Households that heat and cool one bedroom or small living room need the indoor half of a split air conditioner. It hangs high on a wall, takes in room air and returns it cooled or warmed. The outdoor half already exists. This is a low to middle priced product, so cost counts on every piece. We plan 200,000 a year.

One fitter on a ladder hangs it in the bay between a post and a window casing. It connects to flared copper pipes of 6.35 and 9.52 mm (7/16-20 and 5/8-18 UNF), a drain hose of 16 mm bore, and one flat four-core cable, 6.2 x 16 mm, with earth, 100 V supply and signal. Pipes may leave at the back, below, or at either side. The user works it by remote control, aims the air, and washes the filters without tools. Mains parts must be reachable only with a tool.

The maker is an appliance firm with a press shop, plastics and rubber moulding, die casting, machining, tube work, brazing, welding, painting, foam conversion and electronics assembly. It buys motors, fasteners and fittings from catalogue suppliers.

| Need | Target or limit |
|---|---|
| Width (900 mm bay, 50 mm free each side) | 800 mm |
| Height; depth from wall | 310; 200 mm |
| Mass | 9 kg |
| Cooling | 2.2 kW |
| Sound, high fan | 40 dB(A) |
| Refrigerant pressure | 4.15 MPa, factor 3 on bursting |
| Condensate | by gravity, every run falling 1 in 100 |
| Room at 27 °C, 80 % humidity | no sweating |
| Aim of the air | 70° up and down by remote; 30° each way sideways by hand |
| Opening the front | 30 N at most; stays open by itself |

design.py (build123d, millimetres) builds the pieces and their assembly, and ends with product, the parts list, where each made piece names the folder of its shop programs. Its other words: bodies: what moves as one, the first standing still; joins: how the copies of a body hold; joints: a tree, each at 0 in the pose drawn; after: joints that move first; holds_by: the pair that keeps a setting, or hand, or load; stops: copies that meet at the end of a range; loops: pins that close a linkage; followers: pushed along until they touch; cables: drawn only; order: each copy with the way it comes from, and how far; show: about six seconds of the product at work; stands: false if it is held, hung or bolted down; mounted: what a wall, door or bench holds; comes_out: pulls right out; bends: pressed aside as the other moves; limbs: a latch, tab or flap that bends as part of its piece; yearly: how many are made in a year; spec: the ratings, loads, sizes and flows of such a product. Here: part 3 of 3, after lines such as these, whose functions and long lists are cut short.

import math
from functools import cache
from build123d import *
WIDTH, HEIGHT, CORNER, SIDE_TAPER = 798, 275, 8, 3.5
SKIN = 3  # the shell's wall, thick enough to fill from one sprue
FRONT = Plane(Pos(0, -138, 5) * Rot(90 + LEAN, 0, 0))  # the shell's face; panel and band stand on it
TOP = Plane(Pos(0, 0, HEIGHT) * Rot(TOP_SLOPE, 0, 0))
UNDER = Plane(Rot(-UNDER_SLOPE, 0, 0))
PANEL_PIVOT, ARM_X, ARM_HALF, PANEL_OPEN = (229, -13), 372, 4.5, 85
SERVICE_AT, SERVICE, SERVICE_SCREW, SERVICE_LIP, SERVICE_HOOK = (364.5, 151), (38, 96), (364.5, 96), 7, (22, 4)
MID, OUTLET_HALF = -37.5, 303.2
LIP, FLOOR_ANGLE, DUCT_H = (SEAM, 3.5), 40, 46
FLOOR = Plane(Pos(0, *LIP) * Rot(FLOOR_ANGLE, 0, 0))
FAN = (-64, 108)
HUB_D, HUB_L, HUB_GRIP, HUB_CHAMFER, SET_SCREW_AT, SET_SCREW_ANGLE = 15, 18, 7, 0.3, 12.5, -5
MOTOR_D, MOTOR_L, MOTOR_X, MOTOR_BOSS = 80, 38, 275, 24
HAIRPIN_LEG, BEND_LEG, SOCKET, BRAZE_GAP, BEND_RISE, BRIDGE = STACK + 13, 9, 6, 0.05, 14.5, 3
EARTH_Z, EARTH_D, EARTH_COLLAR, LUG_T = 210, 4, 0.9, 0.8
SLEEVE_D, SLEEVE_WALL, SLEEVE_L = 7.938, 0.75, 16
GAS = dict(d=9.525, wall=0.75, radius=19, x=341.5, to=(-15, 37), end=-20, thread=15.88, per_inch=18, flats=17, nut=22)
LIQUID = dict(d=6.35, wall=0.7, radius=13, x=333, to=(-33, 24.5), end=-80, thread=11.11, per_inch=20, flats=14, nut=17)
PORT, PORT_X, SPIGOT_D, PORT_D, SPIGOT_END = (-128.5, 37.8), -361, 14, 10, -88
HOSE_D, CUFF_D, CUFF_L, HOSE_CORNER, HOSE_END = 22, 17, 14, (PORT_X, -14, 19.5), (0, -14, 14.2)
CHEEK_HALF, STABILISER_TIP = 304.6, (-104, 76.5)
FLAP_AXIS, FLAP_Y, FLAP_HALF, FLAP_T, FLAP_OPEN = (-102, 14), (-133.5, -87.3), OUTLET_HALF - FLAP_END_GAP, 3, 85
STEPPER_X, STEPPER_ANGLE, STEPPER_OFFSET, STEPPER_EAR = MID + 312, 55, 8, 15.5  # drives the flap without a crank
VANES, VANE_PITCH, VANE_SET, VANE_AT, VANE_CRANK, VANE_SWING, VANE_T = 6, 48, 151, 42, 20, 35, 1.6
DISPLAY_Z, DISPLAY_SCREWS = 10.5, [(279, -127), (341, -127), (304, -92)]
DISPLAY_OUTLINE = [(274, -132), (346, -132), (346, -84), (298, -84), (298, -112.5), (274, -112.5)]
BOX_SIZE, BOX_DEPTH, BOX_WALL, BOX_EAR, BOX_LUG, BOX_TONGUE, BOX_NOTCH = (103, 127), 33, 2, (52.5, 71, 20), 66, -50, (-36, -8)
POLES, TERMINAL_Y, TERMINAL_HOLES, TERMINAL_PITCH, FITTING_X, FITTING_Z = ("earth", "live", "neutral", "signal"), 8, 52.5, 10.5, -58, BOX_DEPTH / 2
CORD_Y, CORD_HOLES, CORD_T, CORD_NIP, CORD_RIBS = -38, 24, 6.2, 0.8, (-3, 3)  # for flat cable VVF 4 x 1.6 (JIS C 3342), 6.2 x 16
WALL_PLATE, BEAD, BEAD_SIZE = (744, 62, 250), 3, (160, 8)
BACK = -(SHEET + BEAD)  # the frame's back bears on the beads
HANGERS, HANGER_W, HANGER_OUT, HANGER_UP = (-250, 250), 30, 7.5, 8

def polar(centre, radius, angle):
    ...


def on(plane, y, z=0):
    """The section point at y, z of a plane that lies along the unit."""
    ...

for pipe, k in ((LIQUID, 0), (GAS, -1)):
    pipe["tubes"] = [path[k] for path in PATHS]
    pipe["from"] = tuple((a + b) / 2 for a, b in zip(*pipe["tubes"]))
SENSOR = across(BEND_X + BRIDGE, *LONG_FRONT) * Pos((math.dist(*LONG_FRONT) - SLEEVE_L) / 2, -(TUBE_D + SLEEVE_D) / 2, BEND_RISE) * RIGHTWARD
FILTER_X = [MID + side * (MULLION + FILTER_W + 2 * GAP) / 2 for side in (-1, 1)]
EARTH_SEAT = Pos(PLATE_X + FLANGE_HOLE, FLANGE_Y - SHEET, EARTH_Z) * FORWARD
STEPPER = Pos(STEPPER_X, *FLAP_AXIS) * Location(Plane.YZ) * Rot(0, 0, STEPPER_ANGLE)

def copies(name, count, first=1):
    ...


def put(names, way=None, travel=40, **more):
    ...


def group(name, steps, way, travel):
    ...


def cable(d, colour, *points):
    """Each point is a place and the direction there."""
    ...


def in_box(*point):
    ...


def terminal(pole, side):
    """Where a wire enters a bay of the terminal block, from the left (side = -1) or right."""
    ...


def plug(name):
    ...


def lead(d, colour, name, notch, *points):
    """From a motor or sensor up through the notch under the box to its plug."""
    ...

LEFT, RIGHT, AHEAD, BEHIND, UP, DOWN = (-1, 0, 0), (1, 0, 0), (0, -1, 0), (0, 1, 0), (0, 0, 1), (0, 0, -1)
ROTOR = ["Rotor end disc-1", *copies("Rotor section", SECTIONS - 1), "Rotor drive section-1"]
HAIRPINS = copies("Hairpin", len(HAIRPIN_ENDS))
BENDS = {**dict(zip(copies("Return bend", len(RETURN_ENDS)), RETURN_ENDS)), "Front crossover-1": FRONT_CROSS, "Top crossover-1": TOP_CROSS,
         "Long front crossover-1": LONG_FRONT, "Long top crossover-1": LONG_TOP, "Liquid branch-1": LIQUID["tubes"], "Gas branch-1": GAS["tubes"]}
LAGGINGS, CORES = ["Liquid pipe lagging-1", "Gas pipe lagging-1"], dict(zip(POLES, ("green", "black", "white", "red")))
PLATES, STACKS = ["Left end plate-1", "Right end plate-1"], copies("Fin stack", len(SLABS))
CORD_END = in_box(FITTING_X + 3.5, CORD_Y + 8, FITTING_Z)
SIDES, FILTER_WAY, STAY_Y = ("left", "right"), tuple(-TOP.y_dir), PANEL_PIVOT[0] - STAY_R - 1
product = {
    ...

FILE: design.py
    "cables": [  # one cable from the outdoor unit brings earth, supply and signal out of the wall
        cable(CORD_T, "white", ((CORD_END.X, 0, 35), AHEAD), ((CORD_END.X, -70, 45), (0, -1, 0.4)), ((CORD_END.X, CORD_END.Y - 2, 95), UP), (CORD_END, UP)),
        *[cable(2.6, colour, (CORD_END, UP), ((CORD_END.X - 22 + 2.8 * k, CORD_END.Y - 10, CORD_END.Z + 10), UP), (terminal(pole, -1), RIGHT)) for k, (pole, colour) in enumerate(CORES.items())],
        cable(2.6, CORES["earth"], (terminal("earth", 1), RIGHT), (in_box(FITTING_X, 60, BOX_DEPTH - 4), UP), (in_box(-20, 70, 10), BEHIND), ((330, -50, EARTH_Z + 8), (-0.3, 1, -0.3)),
              ((EARTH_SEAT * Pos(12, 0, 1.8)).position, LEFT)),
        *[cable(2, CORES[pole], (terminal(pole, 1), RIGHT), (in_box(-BOX_SIZE[0] / 2, TERMINAL_Y + 4 * (1 - k), BOX_DEPTH - 4), BEHIND), *plug(pole)) for k, pole in enumerate(POLES[1:])],
        *[lead(1.4, colour, "fan", 2 + 1.6 * k, ((MOTOR_X + 24 + 2 * k, *polar(FAN, MOTOR_D / 2, -60)), (0, 0.5, -0.9)), ((350, -56 - 2 * k, 72), RIGHT)) for k, colour in enumerate(("red", "black", "yellow", "blue"))],
        *[lead(1, colour, "swing", 9 + 1.2 * k, ((STEPPER * Pos(STEPPER_OFFSET + 16, 4 - 2 * k, 10)).position, (0, *polar((0, 0), 1, STEPPER_ANGLE))), ((310, -80 + 1.2 * k, 41), RIGHT), ((350, -80 + 1.2 * k, 44), (1, 0, 0.5)))
          for k, colour in enumerate(("blue", "pink", "yellow", "orange", "red"))],
        lead(3.5, "grey", "display", 18, (UNDER.from_local_coords((DISPLAY_OUTLINE[1][0] - 1, -113, DISPLAY_Z - 2)), RIGHT), ((378, -108, 40), UP)),
        *[lead(1.2, "black", "coil", 23 + 1.5 * k, ((SENSOR * Pos(0.7 - 1.4 * k, -0.7, SLEEVE_L + 2)).position, UP), ((330, -108 - 1.5 * k, 170), (0.3, 0, -1)), ((360, -108 - 1.5 * k, 86), RIGHT)) for k in (0, 1)],
    ],
    "order": [
        put("Rear frame-1"),
        put(copies("Link bar", 2), FLOOR.z_dir), put(copies("Vane", 2 * VANES), FLOOR.z_dir),
        put("Scroll lagging-1", path=[list(FLOOR.z_dir * -3.5), [0, 90, 0]]), put("Gutter lagging-1", BEHIND),

        *group("fan", [
            {"group": "drive section", "steps": [put("Rotor hub-1"), put(ROTOR[-1], RIGHT, 80)]}, put("@drive section"),
            *[put(section, LEFT, 20) for section in ROTOR[-2:0:-1]],
            *group("end disc", [put("Stub shaft-1"), put(ROTOR[0], RIGHT)], LEFT, 20),
            *group("motor", [put(["Fan motor-1", "Fan motor shaft-1"]), put("Motor mount-1", LEFT), put("Motor mount-2", RIGHT)], RIGHT, 40),
            put("Set screw-1", (0, *polar((0, 0), 1, SET_SCREW_ANGLE)), 50),
            *group("bearing", [put("Bearing mount-1"), put("Bearing bush-1", RIGHT)], LEFT, 20)], AHEAD, 100),
        put(["Bearing cap-1", "Motor clamp-1"], AHEAD, 60), put(copies("Fan screw", 4), AHEAD),
        *group("coil", [
            put(STACKS), put(PLATES[0], LEFT), put(PLATES[1], RIGHT), put(HAIRPINS, LEFT, HAIRPIN_LEG + 10),
            put([bend for bend in BENDS if "Long" not in bend], RIGHT), put([bend for bend in BENDS if "Long" in bend], RIGHT), put("Sensor pocket-1", RIGHT, 20),
            put(["Liquid pipe-1", "Gas pipe-1"], RIGHT, 430), put(["Liquid union-1", "Gas union-1"], LEFT), put(["Liquid flare nut-1", "Gas flare nut-1"], LEFT),
            put(LAGGINGS, in_place="opened"), put("Coil thermistor-1", (SENSOR * Pos(0, 0, 1)).position - SENSOR.position, 25)], RIGHT, WIDTH),
        put([*copies("Coil screw", 4), "Earth lug-1"], AHEAD), put("Earth screw-1", AHEAD), put("Coil seal-1", UP, 120),
        put("Pipe retainer-1", BEHIND, 50), put("Retainer screw-1", BEHIND),
        *group("pan", [
            put("Drain pan-1"), put("Pan liner-1", UP, 60), put("Stabiliser-1", UP), put("Drain plug-1", RIGHT),
            put("Flap-1", turn={"at": [MID - CHEEK_HALF, *FLAP_AXIS], "axis": BEHIND, "angle": 2}, path=[[5, 0, 0], [0, 0, -40]]),
            put(["Swing motor-1", "Swing motor shaft-1"], RIGHT, 60), put(copies("Swing motor screw", 2), RIGHT)], AHEAD, 160),
        put(copies("Pan screw", 2), AHEAD),
        *group("hose", [put(["Drain hose-1", "Hose jacket-1"]), put("Hose clip-1", AHEAD)], BEHIND, 110),
        *group("box", [
            put("Electrical box-1"), put("Control board-1", RIGHT), put(copies("Board screw", 4), RIGHT),
            put(["Terminal block-1", "Cord clamp-1"], AHEAD), put(copies("Terminal screw", 4), AHEAD)], AHEAD, 150),
        put("Box screw-1", AHEAD), put("Box cover-1", RIGHT), put(copies("Cover screw", 2), RIGHT),  # the leads are plugged in before the cover goes on
        *group("shell", [
            put("Front shell-1"),
            {"group": "display", "steps": [put("Display board-1"), put(["Tact switch-1", "Tact switch stem-1"], -UNDER.z_dir), put(["Button-1", "Indicator window-1"], -UNDER.z_dir), put(copies("Display screw", 3), UNDER.z_dir)]},
            put("@display", path=[list(UNDER.z_dir * (SKIN + 0.2)), [0, 150, 0]]),
            put("Front band-1", FRONT.z_dir),
            put("Service cover-1", turn={"at": FRONT.from_local_coords((0, SERVICE_AT[1] + SERVICE[1] / 2 + 3, 0)), "axis": LEFT, "angle": 5}, path=[list(FRONT.y_dir * -5), list(FRONT.z_dir * 30)]),
            put("Service screw-1", FRONT.z_dir)], AHEAD, 180),
        put(copies("Shell screw", 2), AHEAD),
        *[step for k in (1, 2) for step in group(f"filter {k}", [put(f"Filter frame-{k}"), put(f"Filter mesh-{k}", TOP.z_dir)], FILTER_WAY, 180)],
        put("Front panel-1", FRONT.z_dir),
        put("Wall plate-1", turn={"at": [0, BACK, WALL_PLATE[2]], "axis": RIGHT, "angle": 3}, path=[[0, 0.5, 0], [0, 0, -HANGER_UP - 1], [0, 20, 0]]),
    ],
    "show": [
        {"light": True, "seconds": 0.5},
        {"move": {"flap": 60}, "seconds": 1.2},
        {"move": {"fan": 1440, "flap": 25, "left vane 1": 30, "right vane 1": 30}, "seconds": 2, "steady": True},
        {"move": {"flap": 0, "left catch": 5, "right catch": 5}, "seconds": 0.6},
        {"move": {"panel": PANEL_OPEN}, "seconds": 1.2},
        {"move": {"left filter": 100, "right filter": 100}, "seconds": 1},
    ],
    "spec": {
        "size": [WIDTH, None, HEIGHT], "grams": 8000, "volts": 100, "watts": 30,
        "mates": [["Liquid union-1", "7/16-20"], ["Gas union-1", "5/8-18"]],
        "work": [{"drive": "flap", "by": "motor", "out": "flap", "travel": FLAP_OPEN, "newtons": 15, "rated": 50}],
        "loads": [{"in": copy, "bar": 41.5} for copy in (HAIRPINS[0], "Return bend-1", "Liquid pipe-1", "Gas pipe-1")] + [{"joint": "panel", "newtons": 20}],
        "flows": [
            {"of": "air", "bar": 0.0003, "in": [FILTER_X[0], *on(TOP, -45, -12)], "out": [FILTER_X[0], *on(FLOOR, 12, DUCT_H / 2)], "open": {"flap": 60}, "bore": 3},
            {"of": "refrigerant", "bar": 41.5, "in": [LIQUID["end"] - 10, *LIQUID["to"]], "out": [GAS["end"] - 10, *GAS["to"]], "bore": 4},
            {"of": "water", "bar": 0, "in": [PORT_X + 30, -126, 46], "out": HOSE_END, "bore": 8}],
    },
    "stands": False,
    "mounted": ["Wall plate-1"],
}
